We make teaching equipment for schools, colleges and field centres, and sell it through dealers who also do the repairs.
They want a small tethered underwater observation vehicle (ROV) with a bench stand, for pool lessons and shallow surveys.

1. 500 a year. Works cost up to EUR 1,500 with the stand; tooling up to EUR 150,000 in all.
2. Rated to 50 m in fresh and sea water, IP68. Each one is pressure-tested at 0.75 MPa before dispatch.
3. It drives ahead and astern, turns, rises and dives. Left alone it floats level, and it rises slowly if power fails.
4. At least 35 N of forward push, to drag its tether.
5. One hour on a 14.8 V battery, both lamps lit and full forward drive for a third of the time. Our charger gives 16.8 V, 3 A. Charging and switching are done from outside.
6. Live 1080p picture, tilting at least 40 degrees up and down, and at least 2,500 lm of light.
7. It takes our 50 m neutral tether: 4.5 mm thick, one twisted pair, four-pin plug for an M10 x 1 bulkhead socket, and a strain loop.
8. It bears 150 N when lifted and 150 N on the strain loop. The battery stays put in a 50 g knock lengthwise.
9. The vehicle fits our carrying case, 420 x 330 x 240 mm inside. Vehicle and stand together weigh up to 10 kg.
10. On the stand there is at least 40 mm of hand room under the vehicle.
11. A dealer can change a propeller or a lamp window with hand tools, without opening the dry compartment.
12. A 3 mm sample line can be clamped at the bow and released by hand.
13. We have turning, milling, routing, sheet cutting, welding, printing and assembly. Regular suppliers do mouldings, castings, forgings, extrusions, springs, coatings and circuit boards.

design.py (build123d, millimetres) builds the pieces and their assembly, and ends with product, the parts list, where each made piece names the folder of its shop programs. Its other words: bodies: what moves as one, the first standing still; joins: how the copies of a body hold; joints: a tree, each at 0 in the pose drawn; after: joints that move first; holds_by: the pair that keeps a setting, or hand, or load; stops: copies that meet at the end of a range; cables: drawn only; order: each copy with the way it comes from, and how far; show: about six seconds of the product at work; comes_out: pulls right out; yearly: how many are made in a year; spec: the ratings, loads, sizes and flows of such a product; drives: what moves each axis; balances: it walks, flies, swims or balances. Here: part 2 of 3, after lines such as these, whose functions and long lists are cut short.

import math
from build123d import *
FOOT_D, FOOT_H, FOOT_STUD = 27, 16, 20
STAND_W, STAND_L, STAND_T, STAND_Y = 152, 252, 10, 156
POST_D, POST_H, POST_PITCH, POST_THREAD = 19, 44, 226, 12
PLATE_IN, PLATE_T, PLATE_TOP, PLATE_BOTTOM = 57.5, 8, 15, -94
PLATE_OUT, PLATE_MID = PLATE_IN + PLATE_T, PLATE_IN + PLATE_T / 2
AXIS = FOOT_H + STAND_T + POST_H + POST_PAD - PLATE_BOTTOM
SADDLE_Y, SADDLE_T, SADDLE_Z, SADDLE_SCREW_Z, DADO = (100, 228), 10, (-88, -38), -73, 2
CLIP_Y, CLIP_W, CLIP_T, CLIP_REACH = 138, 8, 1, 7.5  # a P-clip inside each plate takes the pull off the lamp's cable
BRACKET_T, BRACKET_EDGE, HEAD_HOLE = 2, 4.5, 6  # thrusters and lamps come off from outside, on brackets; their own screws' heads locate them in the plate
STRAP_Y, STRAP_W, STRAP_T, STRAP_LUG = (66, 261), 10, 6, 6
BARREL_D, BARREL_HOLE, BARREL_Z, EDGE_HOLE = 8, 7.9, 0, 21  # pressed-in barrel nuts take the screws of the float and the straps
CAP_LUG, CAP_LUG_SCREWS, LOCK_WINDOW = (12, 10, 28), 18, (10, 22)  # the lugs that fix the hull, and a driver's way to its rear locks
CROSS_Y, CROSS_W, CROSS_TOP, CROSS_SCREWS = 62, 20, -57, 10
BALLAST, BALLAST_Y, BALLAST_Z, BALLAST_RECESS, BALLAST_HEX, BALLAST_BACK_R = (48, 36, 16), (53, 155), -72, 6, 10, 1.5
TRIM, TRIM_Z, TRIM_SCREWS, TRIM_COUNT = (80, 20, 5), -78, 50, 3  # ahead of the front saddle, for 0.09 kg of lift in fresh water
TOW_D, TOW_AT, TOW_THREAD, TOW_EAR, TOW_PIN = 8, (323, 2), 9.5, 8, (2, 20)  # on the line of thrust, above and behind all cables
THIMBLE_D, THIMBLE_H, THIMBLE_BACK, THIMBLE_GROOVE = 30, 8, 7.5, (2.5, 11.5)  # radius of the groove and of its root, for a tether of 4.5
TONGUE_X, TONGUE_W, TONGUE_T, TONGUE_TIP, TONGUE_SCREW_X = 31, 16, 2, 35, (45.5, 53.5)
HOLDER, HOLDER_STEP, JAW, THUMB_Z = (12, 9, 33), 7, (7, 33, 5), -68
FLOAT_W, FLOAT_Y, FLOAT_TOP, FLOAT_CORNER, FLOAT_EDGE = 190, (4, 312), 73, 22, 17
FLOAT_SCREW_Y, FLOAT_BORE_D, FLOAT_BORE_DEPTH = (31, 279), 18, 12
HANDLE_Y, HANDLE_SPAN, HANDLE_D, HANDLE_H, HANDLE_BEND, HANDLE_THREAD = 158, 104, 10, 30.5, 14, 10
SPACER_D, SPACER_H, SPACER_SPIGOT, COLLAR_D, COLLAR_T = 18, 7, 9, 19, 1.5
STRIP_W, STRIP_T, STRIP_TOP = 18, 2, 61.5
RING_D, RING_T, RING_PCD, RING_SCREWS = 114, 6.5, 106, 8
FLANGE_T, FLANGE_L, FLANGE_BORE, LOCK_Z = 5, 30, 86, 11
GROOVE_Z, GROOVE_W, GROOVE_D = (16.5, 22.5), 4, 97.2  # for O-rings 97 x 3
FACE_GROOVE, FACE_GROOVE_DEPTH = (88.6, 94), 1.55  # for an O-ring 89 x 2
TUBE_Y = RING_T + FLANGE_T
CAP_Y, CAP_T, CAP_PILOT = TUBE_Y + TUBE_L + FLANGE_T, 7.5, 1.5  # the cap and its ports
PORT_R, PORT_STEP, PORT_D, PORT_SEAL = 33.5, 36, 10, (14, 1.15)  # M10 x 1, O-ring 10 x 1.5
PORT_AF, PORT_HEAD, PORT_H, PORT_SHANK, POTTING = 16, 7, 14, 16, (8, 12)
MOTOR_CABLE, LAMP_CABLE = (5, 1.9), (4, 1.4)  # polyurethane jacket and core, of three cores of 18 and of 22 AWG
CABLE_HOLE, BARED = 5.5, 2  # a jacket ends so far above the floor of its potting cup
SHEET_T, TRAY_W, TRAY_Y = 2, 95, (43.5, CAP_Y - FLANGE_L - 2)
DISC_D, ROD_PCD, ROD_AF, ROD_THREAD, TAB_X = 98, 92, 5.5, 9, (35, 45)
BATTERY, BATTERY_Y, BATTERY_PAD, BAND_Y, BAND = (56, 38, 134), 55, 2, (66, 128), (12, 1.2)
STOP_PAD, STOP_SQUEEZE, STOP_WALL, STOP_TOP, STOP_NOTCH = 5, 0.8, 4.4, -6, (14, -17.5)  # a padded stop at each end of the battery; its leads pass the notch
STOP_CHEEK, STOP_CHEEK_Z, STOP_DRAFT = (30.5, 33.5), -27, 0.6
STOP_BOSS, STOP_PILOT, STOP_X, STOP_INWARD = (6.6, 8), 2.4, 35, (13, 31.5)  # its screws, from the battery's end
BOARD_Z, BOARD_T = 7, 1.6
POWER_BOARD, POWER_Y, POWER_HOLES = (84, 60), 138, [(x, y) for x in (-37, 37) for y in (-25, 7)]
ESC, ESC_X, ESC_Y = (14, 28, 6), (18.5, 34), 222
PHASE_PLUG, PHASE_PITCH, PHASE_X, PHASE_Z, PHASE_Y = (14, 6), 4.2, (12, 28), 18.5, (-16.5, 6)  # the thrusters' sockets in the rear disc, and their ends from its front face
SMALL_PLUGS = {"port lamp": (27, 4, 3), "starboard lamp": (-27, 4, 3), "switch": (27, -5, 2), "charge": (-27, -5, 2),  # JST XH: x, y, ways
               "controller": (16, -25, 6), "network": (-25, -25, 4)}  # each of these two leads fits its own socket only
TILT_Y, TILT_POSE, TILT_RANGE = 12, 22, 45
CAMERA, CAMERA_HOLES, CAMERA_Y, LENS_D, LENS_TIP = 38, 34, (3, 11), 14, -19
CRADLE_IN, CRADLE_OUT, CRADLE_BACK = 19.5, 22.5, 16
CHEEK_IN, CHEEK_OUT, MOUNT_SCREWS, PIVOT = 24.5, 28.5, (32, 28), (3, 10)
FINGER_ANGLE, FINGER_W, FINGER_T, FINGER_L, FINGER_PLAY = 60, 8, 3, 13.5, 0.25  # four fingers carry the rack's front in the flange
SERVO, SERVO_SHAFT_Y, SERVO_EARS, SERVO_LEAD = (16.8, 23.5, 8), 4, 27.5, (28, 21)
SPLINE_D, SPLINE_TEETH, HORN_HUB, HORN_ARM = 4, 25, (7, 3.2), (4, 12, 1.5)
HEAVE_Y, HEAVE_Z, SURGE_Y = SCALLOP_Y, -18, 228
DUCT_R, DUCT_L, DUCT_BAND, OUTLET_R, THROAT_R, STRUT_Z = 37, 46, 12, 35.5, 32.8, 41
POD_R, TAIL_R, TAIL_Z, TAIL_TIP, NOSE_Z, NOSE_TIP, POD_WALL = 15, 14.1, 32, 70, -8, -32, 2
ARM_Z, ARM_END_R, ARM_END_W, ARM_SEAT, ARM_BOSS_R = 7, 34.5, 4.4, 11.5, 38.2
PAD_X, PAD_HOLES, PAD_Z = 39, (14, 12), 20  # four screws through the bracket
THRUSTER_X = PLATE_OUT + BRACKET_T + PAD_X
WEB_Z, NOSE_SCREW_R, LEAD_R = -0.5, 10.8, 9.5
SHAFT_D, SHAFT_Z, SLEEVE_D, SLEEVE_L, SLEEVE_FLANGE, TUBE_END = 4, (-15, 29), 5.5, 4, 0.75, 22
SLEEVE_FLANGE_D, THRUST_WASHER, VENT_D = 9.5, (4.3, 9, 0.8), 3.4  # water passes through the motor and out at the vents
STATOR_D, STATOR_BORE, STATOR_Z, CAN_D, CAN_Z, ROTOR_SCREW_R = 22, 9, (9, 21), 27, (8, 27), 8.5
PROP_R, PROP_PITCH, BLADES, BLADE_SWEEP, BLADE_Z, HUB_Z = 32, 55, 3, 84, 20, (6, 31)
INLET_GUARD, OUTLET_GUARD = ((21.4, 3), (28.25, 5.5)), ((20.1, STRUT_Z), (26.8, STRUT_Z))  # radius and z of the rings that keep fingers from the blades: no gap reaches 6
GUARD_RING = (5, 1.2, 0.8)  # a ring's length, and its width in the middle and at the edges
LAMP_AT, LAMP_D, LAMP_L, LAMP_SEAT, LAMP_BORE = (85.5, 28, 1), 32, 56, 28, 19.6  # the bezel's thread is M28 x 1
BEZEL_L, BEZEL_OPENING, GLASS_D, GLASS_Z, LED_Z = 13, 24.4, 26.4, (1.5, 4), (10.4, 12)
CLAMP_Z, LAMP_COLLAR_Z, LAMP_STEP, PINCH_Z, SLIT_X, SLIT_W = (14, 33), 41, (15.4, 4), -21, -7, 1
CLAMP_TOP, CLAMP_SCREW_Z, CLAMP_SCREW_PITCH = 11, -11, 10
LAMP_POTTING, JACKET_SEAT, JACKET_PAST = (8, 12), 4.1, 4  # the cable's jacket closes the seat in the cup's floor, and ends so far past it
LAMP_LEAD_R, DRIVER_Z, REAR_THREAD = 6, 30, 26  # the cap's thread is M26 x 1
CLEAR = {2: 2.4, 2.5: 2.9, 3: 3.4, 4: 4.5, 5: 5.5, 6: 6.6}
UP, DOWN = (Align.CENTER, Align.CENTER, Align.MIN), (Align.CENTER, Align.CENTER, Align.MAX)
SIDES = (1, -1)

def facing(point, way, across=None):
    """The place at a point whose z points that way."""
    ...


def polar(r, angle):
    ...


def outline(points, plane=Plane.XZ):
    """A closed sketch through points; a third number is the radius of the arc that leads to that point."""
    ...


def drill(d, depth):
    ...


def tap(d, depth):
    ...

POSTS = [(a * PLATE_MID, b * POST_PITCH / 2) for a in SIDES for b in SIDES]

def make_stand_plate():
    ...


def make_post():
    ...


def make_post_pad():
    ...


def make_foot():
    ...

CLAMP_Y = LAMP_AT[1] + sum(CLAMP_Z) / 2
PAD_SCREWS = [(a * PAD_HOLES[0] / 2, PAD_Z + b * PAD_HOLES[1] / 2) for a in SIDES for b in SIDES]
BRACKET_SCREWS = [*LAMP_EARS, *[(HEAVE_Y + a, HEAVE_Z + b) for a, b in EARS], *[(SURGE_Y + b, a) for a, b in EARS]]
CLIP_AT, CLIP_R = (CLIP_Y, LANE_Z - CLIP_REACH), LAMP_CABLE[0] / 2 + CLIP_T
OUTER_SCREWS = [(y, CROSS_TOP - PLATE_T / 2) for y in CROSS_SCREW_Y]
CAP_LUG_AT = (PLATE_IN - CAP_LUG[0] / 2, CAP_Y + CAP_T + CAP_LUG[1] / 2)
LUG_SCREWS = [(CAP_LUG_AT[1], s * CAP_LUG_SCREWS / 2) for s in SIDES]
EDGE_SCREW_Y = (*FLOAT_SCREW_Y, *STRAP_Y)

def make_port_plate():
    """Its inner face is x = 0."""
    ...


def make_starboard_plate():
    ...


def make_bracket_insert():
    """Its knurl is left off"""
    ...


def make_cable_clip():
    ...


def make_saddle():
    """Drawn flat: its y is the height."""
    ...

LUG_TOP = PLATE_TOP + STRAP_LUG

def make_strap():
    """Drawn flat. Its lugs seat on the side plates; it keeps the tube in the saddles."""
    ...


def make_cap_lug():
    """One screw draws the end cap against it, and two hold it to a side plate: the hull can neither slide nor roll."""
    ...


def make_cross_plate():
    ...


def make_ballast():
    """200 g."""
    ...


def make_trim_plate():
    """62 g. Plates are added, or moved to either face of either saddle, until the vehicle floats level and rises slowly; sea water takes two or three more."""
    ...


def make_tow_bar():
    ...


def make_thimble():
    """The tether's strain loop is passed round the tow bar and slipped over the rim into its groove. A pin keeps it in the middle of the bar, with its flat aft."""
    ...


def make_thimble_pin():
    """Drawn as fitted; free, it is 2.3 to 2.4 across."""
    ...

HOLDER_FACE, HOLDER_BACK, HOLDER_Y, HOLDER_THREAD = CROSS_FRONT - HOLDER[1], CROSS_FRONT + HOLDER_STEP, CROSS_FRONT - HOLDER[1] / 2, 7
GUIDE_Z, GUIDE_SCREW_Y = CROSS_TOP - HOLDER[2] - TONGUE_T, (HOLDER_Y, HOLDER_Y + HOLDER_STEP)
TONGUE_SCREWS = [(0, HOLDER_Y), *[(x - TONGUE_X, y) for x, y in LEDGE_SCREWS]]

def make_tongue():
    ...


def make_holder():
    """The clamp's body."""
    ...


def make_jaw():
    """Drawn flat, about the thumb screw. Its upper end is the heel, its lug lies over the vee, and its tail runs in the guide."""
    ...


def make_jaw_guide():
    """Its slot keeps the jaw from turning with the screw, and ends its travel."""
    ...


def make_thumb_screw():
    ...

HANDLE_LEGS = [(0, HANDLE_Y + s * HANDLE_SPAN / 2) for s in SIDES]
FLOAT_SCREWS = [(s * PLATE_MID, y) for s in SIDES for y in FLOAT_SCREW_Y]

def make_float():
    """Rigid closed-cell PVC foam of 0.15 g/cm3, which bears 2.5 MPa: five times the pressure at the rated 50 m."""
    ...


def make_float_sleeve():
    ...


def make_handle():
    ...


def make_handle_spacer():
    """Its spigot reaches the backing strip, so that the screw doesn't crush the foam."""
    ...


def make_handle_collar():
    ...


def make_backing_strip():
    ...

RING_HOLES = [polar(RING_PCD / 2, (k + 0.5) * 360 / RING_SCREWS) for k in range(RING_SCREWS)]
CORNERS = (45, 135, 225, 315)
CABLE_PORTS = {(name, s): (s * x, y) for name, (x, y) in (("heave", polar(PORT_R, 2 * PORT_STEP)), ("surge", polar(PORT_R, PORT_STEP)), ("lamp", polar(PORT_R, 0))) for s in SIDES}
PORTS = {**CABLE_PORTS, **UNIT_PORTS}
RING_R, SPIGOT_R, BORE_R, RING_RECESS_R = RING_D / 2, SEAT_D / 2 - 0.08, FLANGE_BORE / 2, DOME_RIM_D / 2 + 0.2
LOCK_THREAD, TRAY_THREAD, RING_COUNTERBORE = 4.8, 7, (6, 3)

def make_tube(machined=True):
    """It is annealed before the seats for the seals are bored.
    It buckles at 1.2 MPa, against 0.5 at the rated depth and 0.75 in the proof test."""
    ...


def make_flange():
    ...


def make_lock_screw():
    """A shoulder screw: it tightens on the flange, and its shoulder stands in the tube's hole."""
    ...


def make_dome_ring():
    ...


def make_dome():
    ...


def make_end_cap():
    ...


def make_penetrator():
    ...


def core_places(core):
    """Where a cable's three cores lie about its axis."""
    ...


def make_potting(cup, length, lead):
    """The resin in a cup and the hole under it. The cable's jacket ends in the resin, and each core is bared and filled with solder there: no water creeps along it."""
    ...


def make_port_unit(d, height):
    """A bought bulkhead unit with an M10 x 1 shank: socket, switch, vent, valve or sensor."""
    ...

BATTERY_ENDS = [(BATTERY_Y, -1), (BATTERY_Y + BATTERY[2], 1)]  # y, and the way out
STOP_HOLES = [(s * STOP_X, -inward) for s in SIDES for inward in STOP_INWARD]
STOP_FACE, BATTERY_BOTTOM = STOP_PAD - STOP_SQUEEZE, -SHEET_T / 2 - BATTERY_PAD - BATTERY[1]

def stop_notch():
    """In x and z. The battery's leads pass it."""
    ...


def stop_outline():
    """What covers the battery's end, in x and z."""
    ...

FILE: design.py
def make_battery_stop():
    """y counts outward from the battery's end. Two cheeks brace the wall to the tray, each by two screws; all has draft from the wall's top edge."""
    (inner, outer), (heel, toe), (boss_d, boss_h), under = STOP_CHEEK, STOP_INWARD, STOP_BOSS, -SHEET_T / 2
    parting, back = Plane.XY.offset(STOP_TOP), STOP_FACE + STOP_WALL
    with BuildPart() as part:
        with BuildSketch(parting):
            with Locations((0, STOP_FACE)):
                Rectangle(BATTERY[0], STOP_WALL, align=(Align.CENTER, Align.MIN))
        extrude(amount=BATTERY_BOTTOM - STOP_TOP, taper=STOP_DRAFT)
        fillet(part.edges().filter_by(Axis.Y).group_by(Axis.Z)[0], 9)
        with BuildSketch(parting) as plan:
            with Locations((0, -toe)):
                Rectangle(2 * outer, toe + back, align=(Align.CENTER, Align.MIN))
                Rectangle(2 * inner, toe + STOP_FACE, align=(Align.CENTER, Align.MIN), mode=Mode.SUBTRACT)
            corners = plan.vertices().group_by(Axis.Y)
            fillet(corners[1], 1.2)
            fillet(plan.vertices().group_by(Axis.Y)[-1], STOP_WALL)
        extrude(amount=STOP_CHEEK_Z - STOP_TOP, taper=STOP_DRAFT)
        extrude(outline([(-toe, under - boss_h), (-heel + boss_d, STOP_CHEEK_Z), (-toe, STOP_CHEEK_Z)], Plane.YZ), outer, both=True, mode=Mode.SUBTRACT)
        with BuildSketch(parting):
            with Locations(*[(s * (inner + outer) / 2, -(heel + toe) / 2) for s in SIDES]):
                Rectangle(outer - inner, toe - heel)
        extrude(amount=under - STOP_TOP, taper=STOP_DRAFT)
        with Locations(*[(x, y, STOP_TOP) for x, y in STOP_HOLES]):
            Cone(boss_d / 2, boss_d / 2 - 0.1, under - STOP_TOP, align=UP)
            Cone(boss_d / 2 - 0.1, boss_d / 2, boss_h - under + STOP_TOP, align=DOWN)
        extrude(Plane.XZ * stop_notch(), -back, mode=Mode.SUBTRACT)
        with Locations(*[(x, y, under) for x, y in STOP_HOLES]):
            drill(STOP_PILOT, boss_h)
    return part.part


def make_stop_pad():
    """Firm closed-cell EVA foam, 0.35 MPa at half its thickness. It spreads a knock over the cells' ends, and doesn't bottom under 600 N."""
    with BuildPart() as part:
        extrude(stop_outline(), STOP_PAD)
    return part.part


def make_battery_band():
    w, h = BATTERY[0], BATTERY[1] + BATTERY_PAD + SHEET_T
    with BuildPart() as part:
        for grow, mode in ((BAND[1], Mode.ADD), (0, Mode.SUBTRACT)):
            with BuildSketch() as sketch:
                Rectangle(w + 2 * grow, h + 2 * grow)
                fillet(sketch.vertices().group_by(Axis.Y)[-1], 9 + grow)
                fillet(sketch.vertices().group_by(Axis.Y)[0], 0.5 + grow)
            extrude(amount=BAND[0] / 2, both=True, mode=mode)
    return part.part


def make_block(size, edge=0.8):
    """A sleeved or potted unit."""
    with BuildPart() as part:
        Box(*size, align=UP)
        chamfer(part.edges().filter_by(Axis.Y), edge)
    return part.part


def make_power_plug(size):
    """A right-angle socket with its keyed plug; they meet at y = 0, the board's edge."""
    w, length, h = size
    with BuildPart() as part:
        with BuildSketch(Plane.XZ) as sketch:
            Rectangle(w, h, align=(Align.CENTER, Align.MIN))
            chamfer(sketch.vertices().group_by(Axis.X)[0], h / 4)
        extrude(amount=length * 0.6)
        extrude(sketch.sketch, amount=-length * 0.4)
        with Locations((0, length * 0.2, h)):
            Box(w * 0.6, length * 0.2, 0.8, mode=Mode.SUBTRACT)
    return part.part


def make_phase_plug():
    """A keyed three-pole socket that snaps into the rear disc by two wings, with its latching plug; z = 0 is the disc's front face."""
    (w, h), (front, rear) = PHASE_PLUG, PHASE_Y
    with BuildPart() as part:
        with BuildSketch(Plane.XY.offset(front)) as sketch:
            Rectangle(w, h)
            chamfer(sketch.vertices().group_by(Axis.Y)[-1], 1)
        extrude(amount=rear - front)
        Box(w + 1, h + 2, 1, align=DOWN)
        with Locations((0, -h / 2, front + 6)):
            Box(4, 3, 8)
        for s in SIDES:
            with Locations((0, s * (h / 2 - 1), 0)):
                Box(w, 0.8, rear - 1, align=UP, mode=Mode.SUBTRACT)
            extrude(outline([(s * h / 2, SHEET_T), (s * (h / 2 + 0.5), SHEET_T), (s * h / 2, SHEET_T + 2)], Plane.YZ), 3, both=True)
    return part.part


def make_small_plug(ways):
    """An upright JST XH socket with its keyed plug."""
    with BuildPart() as part:
        Box(2.5 * ways + 2.4, 5.75, 7, align=UP)
        Box(2.5 * ways + 0.8, 4.1, 9.8, align=UP)
    return part.part


# ======== Camera. The tilt axis is x; the lens looks along -y.

CAMERA_SCREWS = [(a * CAMERA_HOLES / 2, b * CAMERA_HOLES / 2) for a in SIDES for b in SIDES]
MOUNT_BACK = TRAY_Y[0] - SHEET_T - TILT_Y
PIVOT_END = -CRADLE_IN - 0.2 - PIVOT[1]
SERVO_MID, HORN_X = SERVO[1] / 2 - SERVO_SHAFT_Y, CRADLE_OUT - HORN_ARM[2]
SPLINE_TIP, SPLINE_THREAD = HORN_X + 1, 4.5
EAR_HOLES = (SERVO_MID - SERVO_EARS / 2, SERVO_MID + SERVO_EARS / 2)


def make_camera():
    with BuildPart() as part:
        for y in (CAMERA_Y[0], CAMERA_Y[1] - 1.2):
            with BuildSketch(Plane.XZ.offset(-y)):
                RectangleRounded(CAMERA, CAMERA, 1.5)
            extrude(amount=-1.2)
        with Locations(*[facing((x, CAMERA_Y[0], z), (0, 1, 0)) for x, z in CAMERA_SCREWS]):
            Cylinder(1.8, CAMERA_Y[1] - CAMERA_Y[0], align=UP)
        with Locations(facing((0, CAMERA_Y[0], 0), (0, -1, 0))):
            Box(16, 16, 4, align=UP)
            Box(18, 18, 4, align=DOWN)
            Cylinder(LENS_D / 2 - 1, CAMERA_Y[0] - LENS_TIP, align=UP)
            Cylinder(LENS_D / 2, 11, align=UP)
            with Locations((-7, 14)):  # the microphone
                Cylinder(3, 2.5, align=UP)
            with Locations((15, 3)):  # a socket
                Box(4, 8, 3.5, align=UP)
        with Locations(facing((0, LENS_TIP, 0), (0, -1, 0))):
            Cylinder(LENS_D / 2, 4, align=DOWN)
            Cone(3, LENS_D / 2 - 1.2, 1.5, align=DOWN, mode=Mode.SUBTRACT)
        with Locations(*[facing((x, CAMERA_Y[1], z), (0, 1, 0)) for x, z in CAMERA_SCREWS]):
            drill(2.4, CAMERA_Y[1])
    return part.part


def spline_outline(play=0.0):
    with BuildSketch() as sketch:
        Polygon(*[polar(SPLINE_D / 2 - 0.2 * (k % 2) + play, k * 180 / SPLINE_TEETH) for k in range(2 * SPLINE_TEETH)], align=None)
    return sketch.sketch


def horn_outline(play=0.0):
    """The servo's horn, in y and z; with play, the pocket that keys it to the cradle."""
    with BuildSketch() as sketch:
        Circle(HORN_HUB[0] / 2 + play)
        with Locations((HORN_ARM[1] / 2 - play, 0)):
            SlotOverall(HORN_ARM[1] + 4 * play, HORN_ARM[0] + 2 * play)
    return sketch.sketch


def make_servo_horn():
    with BuildPart() as part:
        extrude(Plane.YZ.offset(HORN_X) * horn_outline(), HORN_ARM[2])
        with Locations(facing((HORN_X, 0, 0), (1, 0, 0))):
            Cylinder(HORN_HUB[0] / 2, HORN_HUB[1], align=UP)
            Cylinder(1.1, HORN_HUB[1], align=UP, mode=Mode.SUBTRACT)
        extrude(Plane.YZ.offset(SPLINE_TIP) * spline_outline(0.02), HORN_HUB[1], mode=Mode.SUBTRACT)
    return part.part


def make_cradle():
    with BuildPart() as part:
        with BuildSketch(Plane.XZ.offset(-CAMERA_Y[1])):
            RectangleRounded(2 * CRADLE_OUT, CAMERA + 1, 2)
            RectangleRounded(CAMERA - 10, CAMERA - 8, 3, mode=Mode.SUBTRACT)
        extrude(amount=CAMERA_Y[1] - CRADLE_BACK)
        with BuildSketch(*[Plane.YZ.offset(x) for x in (CRADLE_IN, -CRADLE_OUT)]):
            Circle(5.5)
            Polygon((0, 5.5), (0, -5.5), (CAMERA_Y[1], -9), (CAMERA_Y[1], 9), align=None)
        extrude(amount=CRADLE_OUT - CRADLE_IN)
        extrude(Plane.YZ.offset(HORN_X) * horn_outline(0.1), HORN_ARM[2], mode=Mode.SUBTRACT)
        with Locations(facing((CRADLE_IN, 0, 0), (-1, 0, 0))):
            drill(CLEAR[2], HORN_X - CRADLE_IN)
        with Locations(facing((-CRADLE_OUT, 0, 0), (-1, 0, 0))):
            drill(PIVOT[0] + 0.3, CRADLE_OUT - CRADLE_IN)
        with Locations(*[facing((x, CRADLE_BACK, z), (0, 1, 0)) for x, z in CAMERA_SCREWS]):
            drill(1.7, CRADLE_BACK - CAMERA_Y[1])
    return part.part


def make_camera_mount():
    r, tip, base = BORE_R - FINGER_PLAY, MOUNT_BACK - FINGER_L, 3.5
    with BuildPart() as part:
        revolve(outline([(0, MOUNT_BACK), (r, MOUNT_BACK), (r, tip + 4), (r - 1.7, tip), (r - FINGER_T, tip), (r - FINGER_T, MOUNT_BACK - base), (0, MOUNT_BACK - base)], Plane.XY), Axis.Y)
        with BuildSketch(Plane.XZ.offset(-MOUNT_BACK)):
            for s in SIDES:
                Rectangle(DISC_D, FINGER_W, rotation=s * FINGER_ANGLE)
        extrude(amount=FINGER_L, mode=Mode.INTERSECT)
        with BuildSketch(Plane.XZ.offset(-MOUNT_BACK)):
            RectangleRounded(2 * CHEEK_OUT, 38, 3)
        extrude(amount=base)
        with BuildSketch(Plane.XZ.offset(-MOUNT_BACK)):
            RectangleRounded(22, 28, 3)
        extrude(amount=base, mode=Mode.SUBTRACT)
        with BuildSketch(*[Plane.YZ.offset(x) for x in (CHEEK_IN, -CHEEK_OUT)]) as cheek:
            Polygon((-9, 7), (-9, -7), (MOUNT_BACK, -12), (MOUNT_BACK, 12), align=None)
            fillet(cheek.vertices().group_by(Axis.X)[0], 4)
        extrude(amount=CHEEK_OUT - CHEEK_IN)
        with Locations((CHEEK_IN, SERVO_MID, 0)):
            Box(CHEEK_OUT - CHEEK_IN, SERVO[1] + 0.5, SERVO[2] + 0.5, align=(Align.MIN, Align.CENTER, Align.CENTER), mode=Mode.SUBTRACT)
        with Locations(*[facing((CHEEK_OUT, y, 0), (1, 0, 0)) for y in EAR_HOLES]):
            drill(1.6, CHEEK_OUT - CHEEK_IN)
        with Locations(facing((PIVOT_END, 0, 0), (-1, 0, 0))):
            Cylinder(4, -PIVOT_END - CHEEK_OUT, align=DOWN)
            drill(PIVOT[0] + 0.1, -PIVOT_END - CHEEK_IN)
        with Locations(*[facing((a * MOUNT_SCREWS[0] / 2, MOUNT_BACK, b * MOUNT_SCREWS[1] / 2), (0, 1, 0)) for a in SIDES for b in SIDES]):
            Cylinder(2.6, 6.5, align=DOWN)
            drill(1.7, 6.5)
    return part.part


def make_servo_case():
    with BuildPart() as part:
        with Locations((CHEEK_IN + 0.5, SERVO_MID, 0)):
            Box(*SERVO, align=(Align.MIN, Align.CENTER, Align.CENTER))
        with Locations((CHEEK_OUT, SERVO_MID, 0)):
            Box(1, SERVO_EARS + 4, SERVO[2], align=(Align.MIN, Align.CENTER, Align.CENTER))
        with Locations(*[facing((CHEEK_OUT + 1, y, 0), (1, 0, 0)) for y in EAR_HOLES]):
            drill(2.1, 1)
        with Locations(facing((CHEEK_IN + 0.5, 0, 0), (-1, 0, 0))):
            drill(4.1, 5)
    return part.part


def make_servo_output():
    with BuildPart() as part:
        extrude(Plane.YZ.offset(SPLINE_TIP) * spline_outline(), CHEEK_IN - SPLINE_TIP)
        with Locations(facing((CHEEK_IN, 0, 0), (1, 0, 0))):
            Cylinder(SPLINE_D / 2 + 0.02, 5.4, align=UP)
        with Locations(facing((SPLINE_TIP, 0, 0), (-1, 0, 0))):
            tap(2, SPLINE_THREAD)
    return part.part


def make_pin(d, length):
    with BuildPart() as part:
        Cylinder(d / 2, length, align=UP)
        chamfer(part.edges().filter_by(GeomType.CIRCLE), 0.3)
    return part.part


def make_small_tapping_screw(d, length):
    with BuildPart() as part:
        Cylinder(d / 2, length, align=DOWN)
        Cylinder(0.85 * d, 0.6 * d, align=UP)
    return part.part


# ======== Thruster

ARMS = (0, 90, 180, 270)
BASE_END, ARM_ROOT_R, ARM_KNEE_R, ARM_CHORD = HUB_Z[0] - 1, POD_R - 1, ARM_END_R - 6.5, 9
INSERT_HOLE, ARM_HOLE, ARM_RECESS, DRAFT = (4, 5), (2.4, 4), (4.6, 1.6), math.tan(math.radians(0.7))
PAD_BOSSES = [facing((-PAD_X, y, z), (-1, 0, 0)) for y, z in PAD_SCREWS]
ARM_SCREWS = [facing((*polar(ARM_BOSS_R, a), ARM_Z), (*polar(1, a), 0)) for a in ARMS]


def lens(chord, thick):
    """The section of a strut: its chord lies along y."""
    return [(0.3, -chord / 2), (0.3, chord / 2, -(chord**2 / (4 * (thick - 0.6)) + (thick - 0.6) / 4)), (-0.3, chord / 2),
            (-0.3, -chord / 2, -(chord**2 / (4 * (thick - 0.6)) + (thick - 0.6) / 4))]


def radial(r, z):
    """The plane across the x axis at r, with its origin at that height."""
    return Plane((r, 0, z), (0, 1, 0), (1, 0, 0))


def guard_section(r, z):
    """The section of a finger guard's ring, with draft both ways from its middle."""
    half, middle, edge = (size / 2 for size in GUARD_RING)
    return outline([(r - edge, z - half), (r + edge, z - half), (r + middle, z), (r + edge, z + half), (r - edge, z + half), (r - middle, z)])


def rib(stations, inner):
    """A rib along the duct on its +x side, through stations of z, crest radius and width."""
    return [outline([(inner, -w / 2), (r, -w / 2), (r, w / 2), (inner, w / 2)], Plane.XY.offset(z)).face() for z, r, w in stations]


def make_duct():
    ogive = (TAIL_R**2 + (TAIL_TIP - STRUT_Z) ** 2) / (2 * TAIL_R)
    hollow_tip = STRUT_Z + math.sqrt((ogive - POD_WALL) ** 2 - (ogive - TAIL_R) ** 2)
    with BuildPart() as quarter:
        loft(rib([(1, ARM_BOSS_R - 0.2, 9.6), (DUCT_BAND, ARM_BOSS_R, 10)], DUCT_R - 1.4), ruled=True)
        loft(rib([(DUCT_BAND, DUCT_R + 0.8, 3), (STRUT_Z, OUTLET_R + 0.4, 1)], DUCT_R - 2), ruled=True)
    with BuildPart() as diagonal:
        loft(rib([(1.5, DUCT_R + 0.2, 5), (DUCT_BAND, DUCT_R + 0.9, 5.4), (STRUT_Z + 2, OUTLET_R + 0.4, 3)], DUCT_R - 2), ruled=True)
        extrude(outline(lens(ARM_CHORD, 2.2), radial(TAIL_R - 1, STRUT_Z)), OUTLET_R - TAIL_R, dir=(1, 0, 0))
    with BuildPart() as part:
        revolve(outline([(DUCT_R, DUCT_BAND), (OUTLET_R, DUCT_L), (OUTLET_R - 1.3, DUCT_L), (THROAT_R, STRUT_Z),
                         (THROAT_R + 0.3, 9), (DUCT_R - 2.8, 0.9, -30), (DUCT_R - 0.3, 1.3, -1.3)]), Axis.Z)
        revolve(outline([(TAIL_R - 0.2, TAIL_Z), (TAIL_R, STRUT_Z), (0, TAIL_TIP, -ogive), (0, hollow_tip),
                         (TAIL_R - POD_WALL, STRUT_Z, ogive - POD_WALL), (TAIL_R - POD_WALL + 0.15, TAIL_Z)]), Axis.Z)
        with PolarLocations(0, len(ARMS)):
            add(quarter.part)
        with PolarLocations(0, len(ARMS), 45):
            add(diagonal.part)
        for ring in OUTLET_GUARD:
            revolve(guard_section(*ring), Axis.Z)
        with Locations(*PAD_BOSSES):
            Cone(3.6, 3.4, PAD_X - DUCT_R + 3, align=DOWN)
            drill(*INSERT_HOLE)
        with PolarLocations(0, len(ARMS)):
            add(arm_end(0.1, -1), mode=Mode.SUBTRACT)
        with Locations(*ARM_SCREWS):
            drill(*ARM_HOLE)
            drill(*ARM_RECESS)
    return part.part


def arm_end(play=0.0, start=2.5):
    """The block at an arm's end; with play, its pocket in the duct."""
    r, w = ARM_END_R + play, ARM_END_W + 2 * play
    rows = [(start, r + 0.15, w + 0.3), (ARM_SEAT, r, w)] if play else [(start, r - 0.1, w - 0.2), (ARM_Z, r, w), (ARM_SEAT, r - 0.1, w - 0.2)]
    with BuildPart(mode=Mode.PRIVATE) as part:
        loft([outline([(ARM_KNEE_R + (r0 < r) / 10, -w0 / 2), (r0, -w0 / 2), (r0, w0 / 2), (ARM_KNEE_R + (r0 < r) / 10, w0 / 2)], Plane.XY.offset(z)).face()
              for z, r0, w0 in rows], ruled=True)
    return part.part


ARM_PILOT = (1.9, 6.5)  # for thread-forming screws of 2.2 in polycarbonate


def make_stator_base(drilled=True):
    """Four swept arms carry the pod; the stator is bonded on its bearing tube."""
    inner, seat, core = POD_R - POD_WALL, STATOR_BORE / 2 - 0.03, SLEEVE_D / 2 - 0.1
    with BuildPart() as arm:
        loft([outline(lens(ARM_CHORD - 0.6, 2.6), radial(r, z)).face() for r, z in ((ARM_ROOT_R, WEB_Z), (POD_R + 0.5, WEB_Z), (ARM_KNEE_R - 0.5, ARM_Z), (ARM_KNEE_R + 1, ARM_Z))], ruled=True)
        add(arm_end())
    with BuildPart() as part:
        revolve(outline([(POD_R, WEB_Z), (POD_R - 0.1, BASE_END), (inner + 0.1, BASE_END), (inner, WEB_Z + 1), (5.6, WEB_Z + 1), (5.45, STATOR_Z[0]),
                         (seat, STATOR_Z[0]), (seat - 0.13, TUBE_END - 0.5), (seat - 0.5, TUBE_END), (core, TUBE_END), (core - 0.15, ARM_Z), (core, NOSE_Z), (4.8, NOSE_Z),
                         (4.9, WEB_Z - 1), (inner, WEB_Z - 1), (inner + 0.1, NOSE_Z), (POD_R - 0.15, NOSE_Z)]), Axis.Z)
        with PolarLocations(0, len(ARMS)):
            add(arm.part)
        for ring in INLET_GUARD:
            revolve(guard_section(*ring), Axis.Z)
        with Locations(*[(0, s * NOSE_SCREW_R, NOSE_Z) for s in SIDES]):
            Cone(2.6, 2.75, WEB_Z - NOSE_Z, align=UP)
            Cylinder(ARM_PILOT[0] / 2, WEB_Z - 0.2 - NOSE_Z, align=UP, mode=Mode.SUBTRACT)
        with Locations((-LEAD_R, 0, WEB_Z + 1)):
            drill(CABLE_HOLE, 2)
        if drilled:
            with Locations((0, 0, TUBE_END)):
                drill(SLEEVE_D, TUBE_END - NOSE_Z)
            with Locations(*[facing((*polar(ARM_END_R, a), ARM_Z), (*polar(1, a), 0)) for a in ARMS]):
                drill(*ARM_PILOT)
    return part.part


JACKET_END = WEB_Z + 2

def make_motor_potting():
    """Resin on both sides of the stator base's web. It grips the cable, and seals the jacket's end and the splices to the winding"""
    base, low, high = make_stator_base(), NOSE_Z + 0.5, BASE_END - 0.3
    with BuildPart() as part:
        revolve(outline([(SLEEVE_D / 2 + 1, low), (POD_R - 1, low), (POD_R - 1, high), (SLEEVE_D / 2 + 1, high)]), Axis.Z)
        add(base, mode=Mode.SUBTRACT)
        with Locations(*[(0, s * NOSE_SCREW_R, WEB_Z) for s in SIDES]):
            drill(2 * ARM_PILOT[0], WEB_Z - NOSE_Z)
        with Locations((-LEAD_R, 0, JACKET_END)):
            drill(MOTOR_CABLE[0], JACKET_END - NOSE_Z)
        with Locations((-LEAD_R, 0, high)):
            with Locations(*core_places(MOTOR_CABLE[1])):
                drill(MOTOR_CABLE[1], high - JACKET_END)
    return part.part


NOSE_R, NOSE_SEAT, NOSE_SLOT_Z = POD_R - 0.4, NOSE_Z - 3, -18


def nose_outline(wall=0):
    r, tip = NOSE_R - wall, NOSE_TIP + wall
    return outline([(0, tip), (r, tip + r, -r), (POD_R - 0.15 - wall, NOSE_Z), (0, NOSE_Z)])


def nose_room():
    """The hollow of the nose, round its two screw bosses."""
    with BuildPart() as part:
        revolve(nose_outline(POD_WALL), Axis.Z)
        with Locations(*[(0, s * NOSE_SCREW_R, NOSE_Z) for s in SIDES]):
            Cone(4.2, 3.8, NOSE_Z - NOSE_TIP, align=DOWN, mode=Mode.SUBTRACT)
    return part.part


def make_nose():
    room = nose_room()
    with BuildPart() as part:
        revolve(nose_outline(), Axis.Z)
        add(room, mode=Mode.SUBTRACT)
        with Locations(*[(0, s * NOSE_SCREW_R, NOSE_SEAT) for s in SIDES]):
            Cone(2.55, 2.3, NOSE_SEAT - NOSE_TIP, align=DOWN, mode=Mode.SUBTRACT)
            Cylinder(1.2, NOSE_Z - NOSE_SEAT, align=UP, mode=Mode.SUBTRACT)
        with BuildSketch(Plane.XY.offset(NOSE_SLOT_Z)):  # the cable bends out toward the side plate
            SlotCenterPoint((-POD_R, 0), (-LEAD_R, 0), CABLE_HOLE)
        extrude(amount=NOSE_TIP - NOSE_SLOT_Z, taper=-1, mode=Mode.SUBTRACT)
    return part.part


def station(angle, rise):
    """The upright plane through the axis at that angle, with its origin so far above the middle of the blades."""
    return Plane((0, 0, BLADE_Z + rise), (*polar(1, angle), 0), (*polar(1, angle - 90), 0))


def parting_stations(hand):
    """Stations along a blade's pitch helix, and back across the gap to the next blade."""
    half, rise = BLADE_SWEEP / 2, hand * BLADE_SWEEP / 2 * PROP_PITCH / 360
    return ([station(half * (k / 4 - 1), rise * (k / 4 - 1)) for k in range(9)],
            [station(half + (360 / BLADES - BLADE_SWEEP) * k / 4, rise * (1 - k / 2)) for k in range(5)])


def make_propeller(hand):
    """The hub has draft both ways from the line of the blades' roots."""
    along, back = parting_stations(hand)
    sections, hub_r, reach = [], POD_R + 0.2, HUB_Z[1] - HUB_Z[0]
    for k, plane in enumerate(along):
        share = k / 4 - 1
        tip, root, rim = PROP_R - 4 * share**6, 1.15 - 0.7 * share**2, 0.6 - 0.15 * share**2
        sections.append(outline([(POD_R - 0.7, -root), (tip, -rim), (tip, rim), (POD_R - 0.7, root)], plane).face())
    with BuildPart() as blade:
        loft(sections)
    with BuildPart() as draft:
        for stations in (along, back):
            loft([outline([(hub_r, 0), (hub_r - DRAFT * reach, -reach), (hub_r + 3, -reach), (hub_r + 3, reach), (hub_r - DRAFT * reach, reach)], plane).face() for plane in stations])
    with BuildPart() as part:
        revolve(outline([(CAN_D / 2 + 0.35, HUB_Z[0]), (hub_r + 0.2, HUB_Z[0]), (hub_r + 0.2, HUB_Z[1]), (3, HUB_Z[1]), (3, SHAFT_Z[1]), (CAN_D / 2 + 0.08, SHAFT_Z[1])]), Axis.Z)
        with PolarLocations(0, BLADES):
            add(draft.part, mode=Mode.SUBTRACT)
            add(blade.part)
        with Locations(*[(s * ROTOR_SCREW_R, 0, HUB_Z[1]) for s in SIDES]):
            drill(CLEAR[2.5], HUB_Z[1] - SHAFT_Z[1])
        with Locations(*[(0, s * ROTOR_SCREW_R, HUB_Z[1]) for s in SIDES]):
            drill(VENT_D, HUB_Z[1] - SHAFT_Z[1])
    return part.part


def make_right_propeller():
    return make_propeller(1)


def make_left_propeller():
    return make_propeller(-1)


END_FLOAT = 0.1
ROTOR_FOOT, FOOT_R = TUBE_END + SLEEVE_FLANGE + END_FLOAT + THRUST_WASHER[2], THRUST_WASHER[1] / 2
ROTOR_OUTSIDE = [(FOOT_R - 0.3, ROTOR_FOOT), (FOOT_R, ROTOR_FOOT + 0.3), (FOOT_R, CAN_Z[1] - 2), (CAN_D / 2 - 1.4, CAN_Z[1] - 2), (CAN_D / 2 - 1.02, CAN_Z[1] - 1.6), (CAN_D / 2 - 1.02, CAN_Z[1]),
                 (CAN_D / 2, CAN_Z[1]), (CAN_D / 2, SHAFT_Z[1] - 0.4), (CAN_D / 2 - 0.4, SHAFT_Z[1])]
SHAFT_OUTSIDE = [(SHAFT_D / 2 - 0.3, SHAFT_Z[0]), (SHAFT_D / 2 - 0.02, SHAFT_Z[0] + 0.4), (SHAFT_D / 2 - 0.02, ROTOR_FOOT), (SHAFT_D / 2 + 0.015, ROTOR_FOOT + 0.2),
                 (SHAFT_D / 2 + 0.015, SHAFT_Z[1])]
SHAFT_HEAD, SHAFT_FLAT, COLLAR_Z = (4.9, 1), (1.6, 4), NOSE_Z - SLEEVE_FLANGE - END_FLOAT - 2.5


def make_rotor_base():
    with BuildPart() as part:
        revolve(outline([(SHAFT_D / 2, ROTOR_FOOT), *ROTOR_OUTSIDE, (SHAFT_D / 2, SHAFT_Z[1])]), Axis.Z)
        with Locations(*[(s * ROTOR_SCREW_R, 0, SHAFT_Z[1]) for s in SIDES]):
            drill(2.5, 6)
        with Locations(*[(0, s * ROTOR_SCREW_R, SHAFT_Z[1]) for s in SIDES]):
            drill(VENT_D, 6)
    return part.part


def make_shaft():
    """In reverse the rotor pulls on its head; the collar's set screw bears on its flat."""
    with BuildPart() as part:
        revolve(outline([(0, SHAFT_Z[0]), *SHAFT_OUTSIDE, (0, SHAFT_Z[1])]), Axis.Z)
        with Locations((0, 0, SHAFT_Z[1])):
            Cylinder(SHAFT_HEAD[0] / 2, SHAFT_HEAD[1], align=UP)
        with Locations((SHAFT_FLAT[0], 0, COLLAR_Z)):
            Box(SHAFT_D, SHAFT_D, SHAFT_FLAT[1], align=(Align.MIN, Align.CENTER, Align.CENTER), mode=Mode.SUBTRACT)
    return part.part


def make_stator():
    """Nine wound teeth, dipped in epoxy."""
    height = STATOR_Z[1] - STATOR_Z[0]
    with BuildPart() as part:
        with BuildSketch(Plane.XY.offset(STATOR_Z[0])):
            Circle(STATOR_D / 2)
            with PolarLocations(STATOR_D / 2 - 1, 9, 0):
                Rectangle(7, 0.8, mode=Mode.SUBTRACT)
            Circle(STATOR_BORE / 2, mode=Mode.SUBTRACT)
        extrude(amount=height)
        with Locations((0, 0, sum(STATOR_Z) / 2)):
            with PolarLocations(8.1, 9, 20):
                Box(3.8, 4.2, height + 4.4)
    return part.part


def make_magnet_ring():
    """A coated steel ring with twelve magnets."""
    with BuildPart() as part:
        with BuildSketch(Plane.XY.offset(CAN_Z[0])):
            Circle(CAN_D / 2)
            Circle(CAN_D / 2 - 1, mode=Mode.SUBTRACT)
        extrude(amount=CAN_Z[1] - CAN_Z[0])
        with BuildSketch(Plane.XY.offset(STATOR_Z[0])):
            with PolarLocations(STATOR_D / 2 + 1.05, 12):
                Rectangle(1.4, 4.6)
        extrude(amount=STATOR_Z[1] - STATOR_Z[0])
    return part.part


def make_sleeve():
    with BuildPart() as part:
        Cylinder(SLEEVE_D / 2 + 0.02, SLEEVE_L, align=DOWN)
        Cylinder(SLEEVE_FLANGE_D / 2, SLEEVE_FLANGE, align=UP)
        Cylinder(SHAFT_D / 2 + 0.01, 3 * SLEEVE_L, mode=Mode.SUBTRACT)
    return part.part


def make_shaft_collar():
    with BuildPart() as part:
        Cylinder(4, 5)
        Cylinder(SHAFT_D / 2, 5, mode=Mode.SUBTRACT)
        with Locations(facing((4, 0, 0), (1, 0, 0))):
            drill(2.5, 4)
    return part.part


# ======== Lamp

LAMP_R, SEAT_R, ROOT_R = LAMP_D / 2, LAMP_SEAT / 2, LAMP_SEAT / 2 - 0.5
BODY_END, CAP_FLOOR, CAP_BOSS = LAMP_L - 3.5, LAMP_L - 2, LAMP_L + LAMP_POTTING[1]
REAR_R, SEAL_BORE_R = REAR_THREAD / 2, SEAT_R + 0.06
BODY_GROOVE = (LAMP_COLLAR_Z + 2, 2, 12.88)  # start, width and root radius, for an O-ring 25 x 1.5
LAND_END = BODY_GROOVE[0] + BODY_GROOVE[1] + 1.2  # a plain land backs the ring; the smaller thread lies beyond it
BEZEL_OUTSIDE = [(LAMP_R - 0.8, 0), (LAMP_R, 0.8), (LAMP_R, BEZEL_L - 0.5), (LAMP_R - 0.5, BEZEL_L)]
BEZEL_INSIDE = [(BEZEL_OPENING / 2 + 0.5, 0), (BEZEL_OPENING / 2, 0.5), (BEZEL_OPENING / 2, GLASS_Z[0]), (ROOT_R, GLASS_Z[0]), (ROOT_R, BEZEL_L - 0.7), (SEAT_R + 0.2, BEZEL_L)]
BEZEL_THREAD = (GLASS_Z[1] + 1, BEZEL_L)
BODY_OUTSIDE = [(ROOT_R - 0.2, GLASS_Z[1]), (ROOT_R - 0.2, GLASS_Z[1] + 1.5), (SEAT_R, GLASS_Z[1] + 2.2), (SEAT_R, CLAMP_Z[1]), (LAMP_R - 1.3, CLAMP_Z[1]), (LAMP_R - 1, CLAMP_Z[1] + 0.3),
                (LAMP_R - 1, LAMP_COLLAR_Z), (SEAT_R, LAMP_COLLAR_Z), (SEAT_R, LAND_END), (SEAT_R - 0.3, LAND_END + 0.3), (REAR_R, LAND_END + 0.3),
                (REAR_R, BODY_END - 0.7), (REAR_R - 0.7, BODY_END)]
BODY_FRONT = [(12.3, GLASS_Z[1]), (12.3, GLASS_Z[1] + 1.55), (LAMP_BORE / 2, GLASS_Z[1] + 1.55), (LAMP_BORE / 2, LED_Z[1])]  # for an O-ring 20 x 2
BODY_REAR = [(LAMP_BORE / 2, LED_Z[1] + 6), (LAMP_BORE / 2, BODY_END - 0.5), (LAMP_BORE / 2 + 0.5, BODY_END)]
BODY_THREADS = {LAMP_SEAT: (GLASS_Z[1] + 1.5, CLAMP_Z[0]), REAR_THREAD: (LAND_END + 1.6, BODY_END)}
BOSS_R, STEP_END = LAMP_POTTING[0] / 2 + 1.5, LAMP_COLLAR_Z + LAMP_STEP[1]
LAMP_CAP_OUTSIDE = [(LAMP_STEP[0] - 0.2, LAMP_COLLAR_Z), (LAMP_STEP[0], LAMP_COLLAR_Z + 0.2), (LAMP_STEP[0], STEP_END), (LAMP_R, STEP_END + 0.6),
                    (LAMP_R, LAMP_L - 1), (LAMP_R - 1, LAMP_L), (BOSS_R, LAMP_L), (BOSS_R, CAP_BOSS - 0.4), (BOSS_R - 0.4, CAP_BOSS)]
LAMP_CAP_INSIDE = [(SEAT_R + 0.7, LAMP_COLLAR_Z), (SEAL_BORE_R, LAMP_COLLAR_Z + 1.8), (SEAL_BORE_R, LAND_END + 1.2), (REAR_R + 0.2, LAND_END + 1.2),
                   (REAR_R - 0.5, LAND_END + 1.9), (REAR_R - 0.5, CAP_FLOOR)]
LAMP_CAP_THREAD = (LAND_END + 1.2, BODY_END + 0.2)
GLARE_INSIDE = [(8.8, GLASS_Z[1] + 0.3), (7.7, LED_Z[0])]


def thread_room(d, span):
    with Locations((0, 0, span[1])):
        drill(d, span[1] - span[0])


def make_bezel():
    with BuildPart() as part:
        revolve(outline([*BEZEL_OUTSIDE, *BEZEL_INSIDE[::-1]]), Axis.Z)
        thread_room(LAMP_SEAT, BEZEL_THREAD)
    return part.part


def make_lamp_body():
    z, w, r = BODY_GROOVE
    with BuildPart() as part:
        revolve(outline([(0, LED_Z[1]), *BODY_FRONT[::-1], *BODY_OUTSIDE, *BODY_REAR[::-1], (0, BODY_REAR[0][1])]), Axis.Z)
        revolve(outline([(r, z), (LAMP_R, z), (LAMP_R, z + w), (r, z + w)]), Axis.Z, mode=Mode.SUBTRACT)
        with Locations((LAMP_LEAD_R, 0, BODY_REAR[0][1])):
            drill(3, 6)
    return part.part


def make_lamp_cap():
    with BuildPart() as part:
        revolve(outline([(0, CAP_FLOOR), *LAMP_CAP_INSIDE[::-1], *LAMP_CAP_OUTSIDE, (0, CAP_BOSS)]), Axis.Z)
        thread_room(REAR_THREAD, LAMP_CAP_THREAD)
        with Locations((0, 0, CAP_BOSS)):
            drill(JACKET_SEAT, CAP_BOSS - CAP_FLOOR)
            drill(*LAMP_POTTING)
    return part.part


def make_lamp_potting():
    """The cap is screwed on round the loose cable, so that the cores don't twist. The jacket closes the cup's floor, and the resin then grips three diameters of it."""
    return make_ring(LAMP_CABLE[0], LAMP_POTTING[0] - 0.04, LAMP_POTTING[1], DOWN)


def make_glare_ring():
    """It lies shut in between the glass and the LED's disc, and keeps the glass's seal from being pressed inward."""
    with BuildPart() as part:
        revolve(outline([*[(LAMP_BORE / 2 - 0.1, z) for _, z in GLARE_INSIDE], *GLARE_INSIDE[::-1]]), Axis.Z)
    return part.part


def make_led():
    with BuildPart() as part:
        Cylinder(LAMP_BORE / 2 - 0.2, LED_Z[1] - LED_Z[0], align=UP)
        Box(7, 7, 0.8, align=DOWN)
        Sphere(3.2, arc_size1=-90, arc_size2=0, align=DOWN)
        with Locations((LAMP_LEAD_R, 0, LED_Z[1] - LED_Z[0])):
            drill(2.4, LED_Z[1] - LED_Z[0])
    return part.part


def make_led_driver():
    with BuildPart() as part:
        Cylinder(LAMP_BORE / 2 - 0.05, 1.6, align=UP)
        with Locations((-4, 0, 0)):
            Box(7, 7, 4.5, align=DOWN)
    return part.part


CLAMP_FOOT, CLAMP_BORE, CLAMP_THREAD, PINCH_FACE = LAMP_AT[0] - PLATE_OUT - BRACKET_T, LAMP_SEAT + 0.1, 4.8, -2
CLAMP_HOLES = [facing((-CLAMP_FOOT, CLAMP_SCREW_Z, s * CLAMP_SCREW_PITCH / 2), (-1, 0, 0)) for s in SIDES]


def clamp_outline():
    """Without its slit. x points outboard and y up."""
    with BuildSketch() as sketch:
        Circle(LAMP_R)
        with Locations((-CLAMP_FOOT, CLAMP_TOP)):
            Rectangle(CLAMP_FOOT + PINCH_FACE, CLAMP_TOP - PINCH_Z + 3.5, align=(Align.MIN, Align.MAX))
        fillet(sketch.vertices().filter_by(lambda v: v.X > -LAMP_R and abs(math.hypot(v.X, v.Y) - LAMP_R) < 0.1 and v.Y < -1), 2)
        fillet(sketch.vertices().filter_by(lambda v: math.hypot(v.X, v.Y) > LAMP_R + 4), 1.5)
        Circle(CLAMP_BORE / 2, mode=Mode.SUBTRACT)
    return sketch.sketch


def make_lamp_clamp():
    width = CLAMP_Z[1] - CLAMP_Z[0]
    with BuildPart() as part:
        extrude(clamp_outline(), width / 2, both=True)
        with Locations((SLIT_X, -SEAT_R, 0)):
            Box(SLIT_W, 24, width, mode=Mode.SUBTRACT)
        with Locations(*CLAMP_HOLES):
            tap(3, CLAMP_THREAD)
        with Locations(facing((PINCH_FACE, PINCH_Z, 0), (1, 0, 0))):
            drill(CLEAR[3], PINCH_FACE - SLIT_X)
            drill(3, CLAMP_FOOT)
    return part.part


# ======== Standard parts

def make_ring(bore, d, height, align=UP):
    with BuildPart() as part:
        Cylinder(d / 2, height, align=align)
        Cylinder(bore / 2, height, align=align, mode=Mode.SUBTRACT)
    return part.part


def make_glass():
    with BuildPart() as part:
        Cylinder(GLASS_D / 2, GLASS_Z[1] - GLASS_Z[0], align=UP)
    return part.part


def make_o_ring(bore, cord):
    """Drawn unsqueezed"""
    with BuildPart() as part:
        Torus((bore + cord) / 2, cord / 2)
    return part.part


def make_nut(d, af, height):
    with BuildPart() as part:
        with BuildSketch():
            RegularPolygon(af / 2, 6, major_radius=False)
            Circle(d / 2, mode=Mode.SUBTRACT)
        extrude(amount=height)
    return part.part


def make_barrel_nut():
    """It is pressed in flush, by a blade in its slot that sets the thread upright; its straight knurl then keeps it from turning and sliding. The knurl is left off"""
    with BuildPart() as part:
        Cylinder(BARREL_D / 2, PLATE_T, rotation=(0, 90, 0))
        chamfer(part.edges().filter_by(GeomType.CIRCLE), 0.4)
        Cylinder(2, BARREL_D, mode=Mode.SUBTRACT)
        with Locations((PLATE_T / 2, 0, 0)):
            Box(1.6, 1, BARREL_D, mode=Mode.SUBTRACT)
    return part.part


def make_screw(kind, d, length):
    """kind: socket (ISO 4762), button (ISO 7380), flat (ISO 10642), set (ISO 4026) or tapping."""
    r, cap = d / 2, {2: 1.9, 3: 2.75, 4: 3.5}.get(d)
    head = {"socket": [(cap, 0), (cap, d), (0, d)],
            "button": [(0.95 * d, 0), (0.4 * d, 0.55 * d, -d), (0, 0.55 * d)],
            "tapping": [(0.95 * d, 0), (0.95 * d, 0.45 * d), (0.6 * d, 0.8 * d), (0, 0.8 * d)],
            "flat": [(1.12 * d, 0), (0, 0)], "set": [(0, 0)]}[kind]
    with BuildPart() as part:
        revolve(outline([(0, -length), (0.75 * r, -length), (r, 0.25 * r - length), (r, -0.62 * d * (kind == "flat")), *head]), Axis.Z)
        with BuildSketch(Plane.XY.offset(head[-1][1])):
            if kind == "tapping":
                Rectangle(d, d / 5)
                Rectangle(d / 5, d)
            else:
                RegularPolygon({"socket": 0.4, "set": 0.25}.get(kind, 0.32) * d, 6, major_radius=False)
        extrude(amount=-0.45 * d, mode=Mode.SUBTRACT)
    return part.part


# ======== Places

X, Y, Z = Vector(1, 0, 0), Vector(0, 1, 0), Vector(0, 0, 1)
HULL = Pos(0, 0, AXIS)


def at(x, y, z, way=(0, 0, 1), across=None):
    """A place on the vehicle, with z from the hull's axis."""
    return HULL * facing((x, y, z), tuple(way), across)


def aft(y, x=0, z=0):
    return at(x, y, z, Y)


def upright(y, x=0, z=0):
    """For pieces drawn flat that stand across the hull."""
    return at(x, y, z, -Y)


FLIP = Rot(180, 0, 0)
THRUSTERS = [*[at(s * THRUSTER_X, HEAVE_Y, HEAVE_Z, Z, (s, 0, 0)) for s in SIDES], *[at(s * THRUSTER_X, SURGE_Y, 0, Y, (s, 0, 0)) for s in SIDES]]
BRACKET_FACE = Pos(-PAD_X - BRACKET_T / 2, 0, 0)
THRUSTER_BRACKETS = [place * BRACKET_FACE * facing((-hand * BRACKET_T / 2, 0, 0), (hand, 0, 0), (0, hand, 0)) for place, hand in zip(THRUSTERS, (1, -1, -1, 1))]
CLIPS = [at(s * PLATE_IN, *CLIP_AT, -s * X, (0, 0, 1)) for s in SIDES]
LAMPS = [aft(LAMP_AT[1], s * LAMP_AT[0], LAMP_AT[2]) for s in SIDES]
CLAMPS = [at(s * LAMP_AT[0], CLAMP_Y, LAMP_AT[2], -s * Y, (s, 0, 0)) for s in SIDES]
FLANGES = [aft(RING_T), aft(CAP_Y) * FLIP]
LOCKS = [flange * facing((*polar(SPIGOT_R, a), LOCK_Z), (*polar(1, a), 0)) for flange in FLANGES for a in CORNERS]
PORT_PLACES = {name: aft(CAP_Y) * Pos(x, y, CAP_T) for name, (x, y) in PORTS.items()}
PENETRATORS = [PORT_PLACES[name] for name in CABLE_PORTS]
CAP_LUGS = [at(s * CAP_LUG_AT[0], CAP_LUG_AT[1], 0) for s in SIDES]
TOW = at(0, *TOW_AT, X, (0, 0, 1))
TRIM_PLACE = upright(SADDLE_Y[0] - SADDLE_T / 2, 0, TRIM_Z)
TRIM_BOLTS = [TRIM_PLACE * Pos(s * TRIM_SCREWS / 2, 0) for s in SIDES]
TRAY_ENDS = [at(0, y, 0, s * Y, (0, 0, 1)) for y, s in zip(TRAY_Y, SIDES)]
BATTERY_STOPS = [at(0, y, 0, Z, (way, 0, 0)) for y, way in BATTERY_ENDS]
MOUNT = at(0, TILT_Y, 0)
CRADLE = MOUNT * Rot(TILT_POSE, 0, 0)
BALLASTS = [at(s * PLATE_OUT, y, BALLAST_Z, s * X) for s in SIDES for y in BALLAST_Y]
JAW_PLACE = upright(HOLDER_FACE, TONGUE_X, THUMB_Z)
BOARD_TOP, POWER_EDGE = BOARD_Z + BOARD_T, POWER_Y + POWER_BOARD[1] / 2
ESCS = [(s * x, ESC_Y) for x in ESC_X for s in SIDES]
LEAK_AT, LEAK_PROBE = (0, TRAY_Y[1], -43), (14, 6, 3)

if __name__ == "__main__":
    plugs = {ways: make_small_plug(ways) for ways in (2, 3, 4, 6)}
    small_plugs = {ways: [at(x, POWER_Y + y, BOARD_TOP) * plugs[ways] for x, y, n in SMALL_PLUGS.values() if n == ways] for ways in plugs}

    def copies(piece, places, *inside):
        return [place * spot * piece for place in places for spot in inside or [Pos()]]

    assembly = Compound(children=[
        Pos(0, STAND_Y, FOOT_H) * make_stand_plate(),  # Stand plate-1
        *copies(make_post(), [Pos(x, STAND_Y + y, FOOT_H + STAND_T) for x, y in POSTS]),  # Post
        *copies(make_post_pad(), [Pos(x, STAND_Y + y, FOOT_H + STAND_T + POST_H) for x, y in POSTS]),  # Post pad
        *copies(make_foot(), [Pos(x, STAND_Y + y, FOOT_H) for x, y in POSTS]),  # Foot

        at(PLATE_IN, 0, 0) * make_port_plate(),  # Port plate-1
        at(-PLATE_IN, 0, 0) * make_starboard_plate(),  # Starboard plate-1
        *copies(make_saddle(), [upright(y) for y in SADDLE_Y]),  # Saddle
        *copies(make_screw("socket", 4, 20), [at(s * PLATE_OUT, y, SADDLE_SCREW_Z, s * X) for s in SIDES for y in SADDLE_Y]),  # Saddle screw
        *copies(make_strap(), [upright(y) for y in STRAP_Y]),  # Strap
        *copies(make_screw("button", 4, 25), [at(s * PLATE_MID, y, LUG_TOP) for y in STRAP_Y for s in SIDES]),  # Strap screw
        *copies(make_barrel_nut(), [at(s * PLATE_MID, y, BARREL_Z, Z, (s, 0, 0)) for s in SIDES for y in EDGE_SCREW_Y]),  # Barrel nut
        *copies(make_bracket_insert(), [at(s * PLATE_IN, y, z, -s * X) for s in SIDES for y, z in BRACKET_SCREWS]),  # Bracket insert
        *copies(make_screw("button", 3, 8), [at(s * (PLATE_OUT + BRACKET_T), y, z, s * X) for s in SIDES for y, z in BRACKET_SCREWS]),  # Bracket screw
        *copies(make_cable_clip(), CLIPS),  # Cable clip
        *copies(make_screw("button", 3, 8), CLIPS, Pos(0, 0, 2 * CLIP_T)),  # Clip screw
        *copies(make_cap_lug(), CAP_LUGS),  # Cap lug
        *copies(make_screw("socket", 4, 16), [at(s * PLATE_OUT, y, z, s * X) for s in SIDES for y, z in LUG_SCREWS]),  # Lug screw
        *copies(make_screw("socket", 4, 16), CAP_LUGS, facing((0, CAP_LUG[1] / 2, 0), (0, 1, 0))),  # Hull screw
        at(0, 0, CROSS_TOP) * make_cross_plate(),  # Cross plate-1
        *copies(make_screw("flat", 3, 16), [at(s * PLATE_OUT, y, z, s * X) for s in SIDES for y, z in OUTER_SCREWS]),  # Cross screw
        *copies(make_ballast(), BALLASTS),  # Ballast
        *copies(make_screw("socket", 4, 25), BALLASTS, Pos(0, 0, BALLAST[2] - BALLAST_RECESS)),  # Ballast screw
        *copies(make_nut(4, 7, 5), BALLASTS, Pos(0, 0, -PLATE_T) * FLIP),  # Locknut
        *copies(make_trim_plate(), [TRIM_PLACE * Pos(0, 0, k * TRIM[2]) for k in range(TRIM_COUNT)]),  # Trim plate
        *copies(make_screw("socket", 4, 40), TRIM_BOLTS, Pos(0, 0, -SADDLE_T) * FLIP),  # Trim screw
        *copies(make_nut(4, 7, 5), TRIM_BOLTS, Pos(0, 0, TRIM_COUNT * TRIM[2])),  # Trim nut
        TOW * make_tow_bar(),  # Tow bar-1
        *copies(make_screw("socket", 4, 16), [at(s * PLATE_OUT, *TOW_AT, s * X) for s in SIDES]),  # Tow screw
        TOW * Pos(0, 0, -THIMBLE_H / 2) * make_thimble(),  # Thimble-1
        TOW * facing((-TOW_PIN[1] / 2, 0, 0), (1, 0, 0)) * make_thimble_pin(),  # Thimble pin-1
        at(TONGUE_X, 0, CROSS_TOP) * make_tongue(),  # Tongue-1
        *copies(make_screw("button", 3, 8), [at(TONGUE_X + x, y, CROSS_TOP + TONGUE_T) for x, y in TONGUE_SCREWS]),  # Tongue screw
        at(TONGUE_X, 0, CROSS_TOP) * make_holder(),  # Holder-1
        at(TONGUE_X, 0, GUIDE_Z) * make_jaw_guide(),  # Jaw guide-1
        *copies(make_screw("button", 3, 8), [at(TONGUE_X, y, GUIDE_Z, -Z) for y in GUIDE_SCREW_Y]),  # Guide screw
        JAW_PLACE * make_jaw(),  # Jaw-1
        JAW_PLACE * Pos(0, 0, JAW[2]) * make_thumb_screw(),  # Thumb screw-1

        HULL * make_float(),  # Float-1
        *copies(make_float_sleeve(), [at(x, y, PLATE_TOP) for x, y in FLOAT_SCREWS]),  # Float sleeve
        *copies(make_ring(4.3, 16, 1), [at(x, y, FLOAT_TOP - FLOAT_BORE_DEPTH) for x, y in FLOAT_SCREWS]),  # Float washer
        *copies(make_screw("socket", 4, 65), [at(x, y, FLOAT_TOP - FLOAT_BORE_DEPTH + 1) for x, y in FLOAT_SCREWS]),  # Float screw
        at(0, HANDLE_Y, FLOAT_TOP + SPACER_H + COLLAR_T) * make_handle(),  # Handle-1
        *copies(make_handle_spacer(), [at(x, y, FLOAT_TOP) for x, y in HANDLE_LEGS]),  # Handle spacer
        *copies(make_handle_collar(), [at(x, y, FLOAT_TOP + SPACER_H) for x, y in HANDLE_LEGS]),  # Handle collar
        at(0, HANDLE_Y, STRIP_TOP - STRIP_T) * make_backing_strip(),  # Backing strip-1
        *copies(make_screw("button", 5, 30), [at(x, y, STRIP_TOP - STRIP_T, -Z) for x, y in HANDLE_LEGS]),  # Handle screw

        aft(TUBE_Y) * make_tube(),  # Hull tube-1
        *copies(make_flange(), FLANGES),  # Flange
        *copies(make_o_ring(97, 3), FLANGES, *[Pos(0, 0, z + GROOVE_W / 2) for z in GROOVE_Z]),  # Tube seal
        *copies(make_o_ring(89, 2), FLANGES, Pos(0, 0, FACE_GROOVE_DEPTH / 2)),  # Face seal
        *copies(make_lock_screw(), LOCKS),  # Lock screw
        aft(0) * make_dome(),  # Dome-1
        aft(0) * make_dome_ring(),  # Dome ring-1
        *copies(make_screw("socket", 3, 8), [aft(RING_COUNTERBORE[1])], *[Pos(x, y) * FLIP for x, y in RING_HOLES]),  # Ring screw
        aft(CAP_Y) * make_end_cap(),  # End cap-1
        *copies(make_screw("socket", 3, 12), [aft(CAP_Y + CAP_T)], *[Pos(x, y) for x, y in RING_HOLES]),  # Cap screw
        *copies(make_o_ring(10, 1.5), PORT_PLACES.values(), Pos(0, 0, -PORT_SEAL[1] / 2)),  # Port seal

        *copies(make_nut(10, 16, 5), PORT_PLACES.values(), Pos(0, 0, -CAP_T - CAP_PILOT) * FLIP),  # Port nut
        *copies(make_penetrator(), PENETRATORS),  # Penetrator
        *copies(make_potting(POTTING, PORT_H + PORT_SHANK, MOTOR_CABLE), PENETRATORS[:4], Pos(0, 0, PORT_H)),  # Port potting
        *copies(make_potting(POTTING, PORT_H + PORT_SHANK, LAMP_CABLE), PENETRATORS[4:], Pos(0, 0, PORT_H)),  # Lamp port potting
        PORT_PLACES["Depth sensor"] * make_port_unit(10, 9),  # Depth sensor-1
        PORT_PLACES["Power switch"] * make_port_unit(15, 28),  # Power switch-1
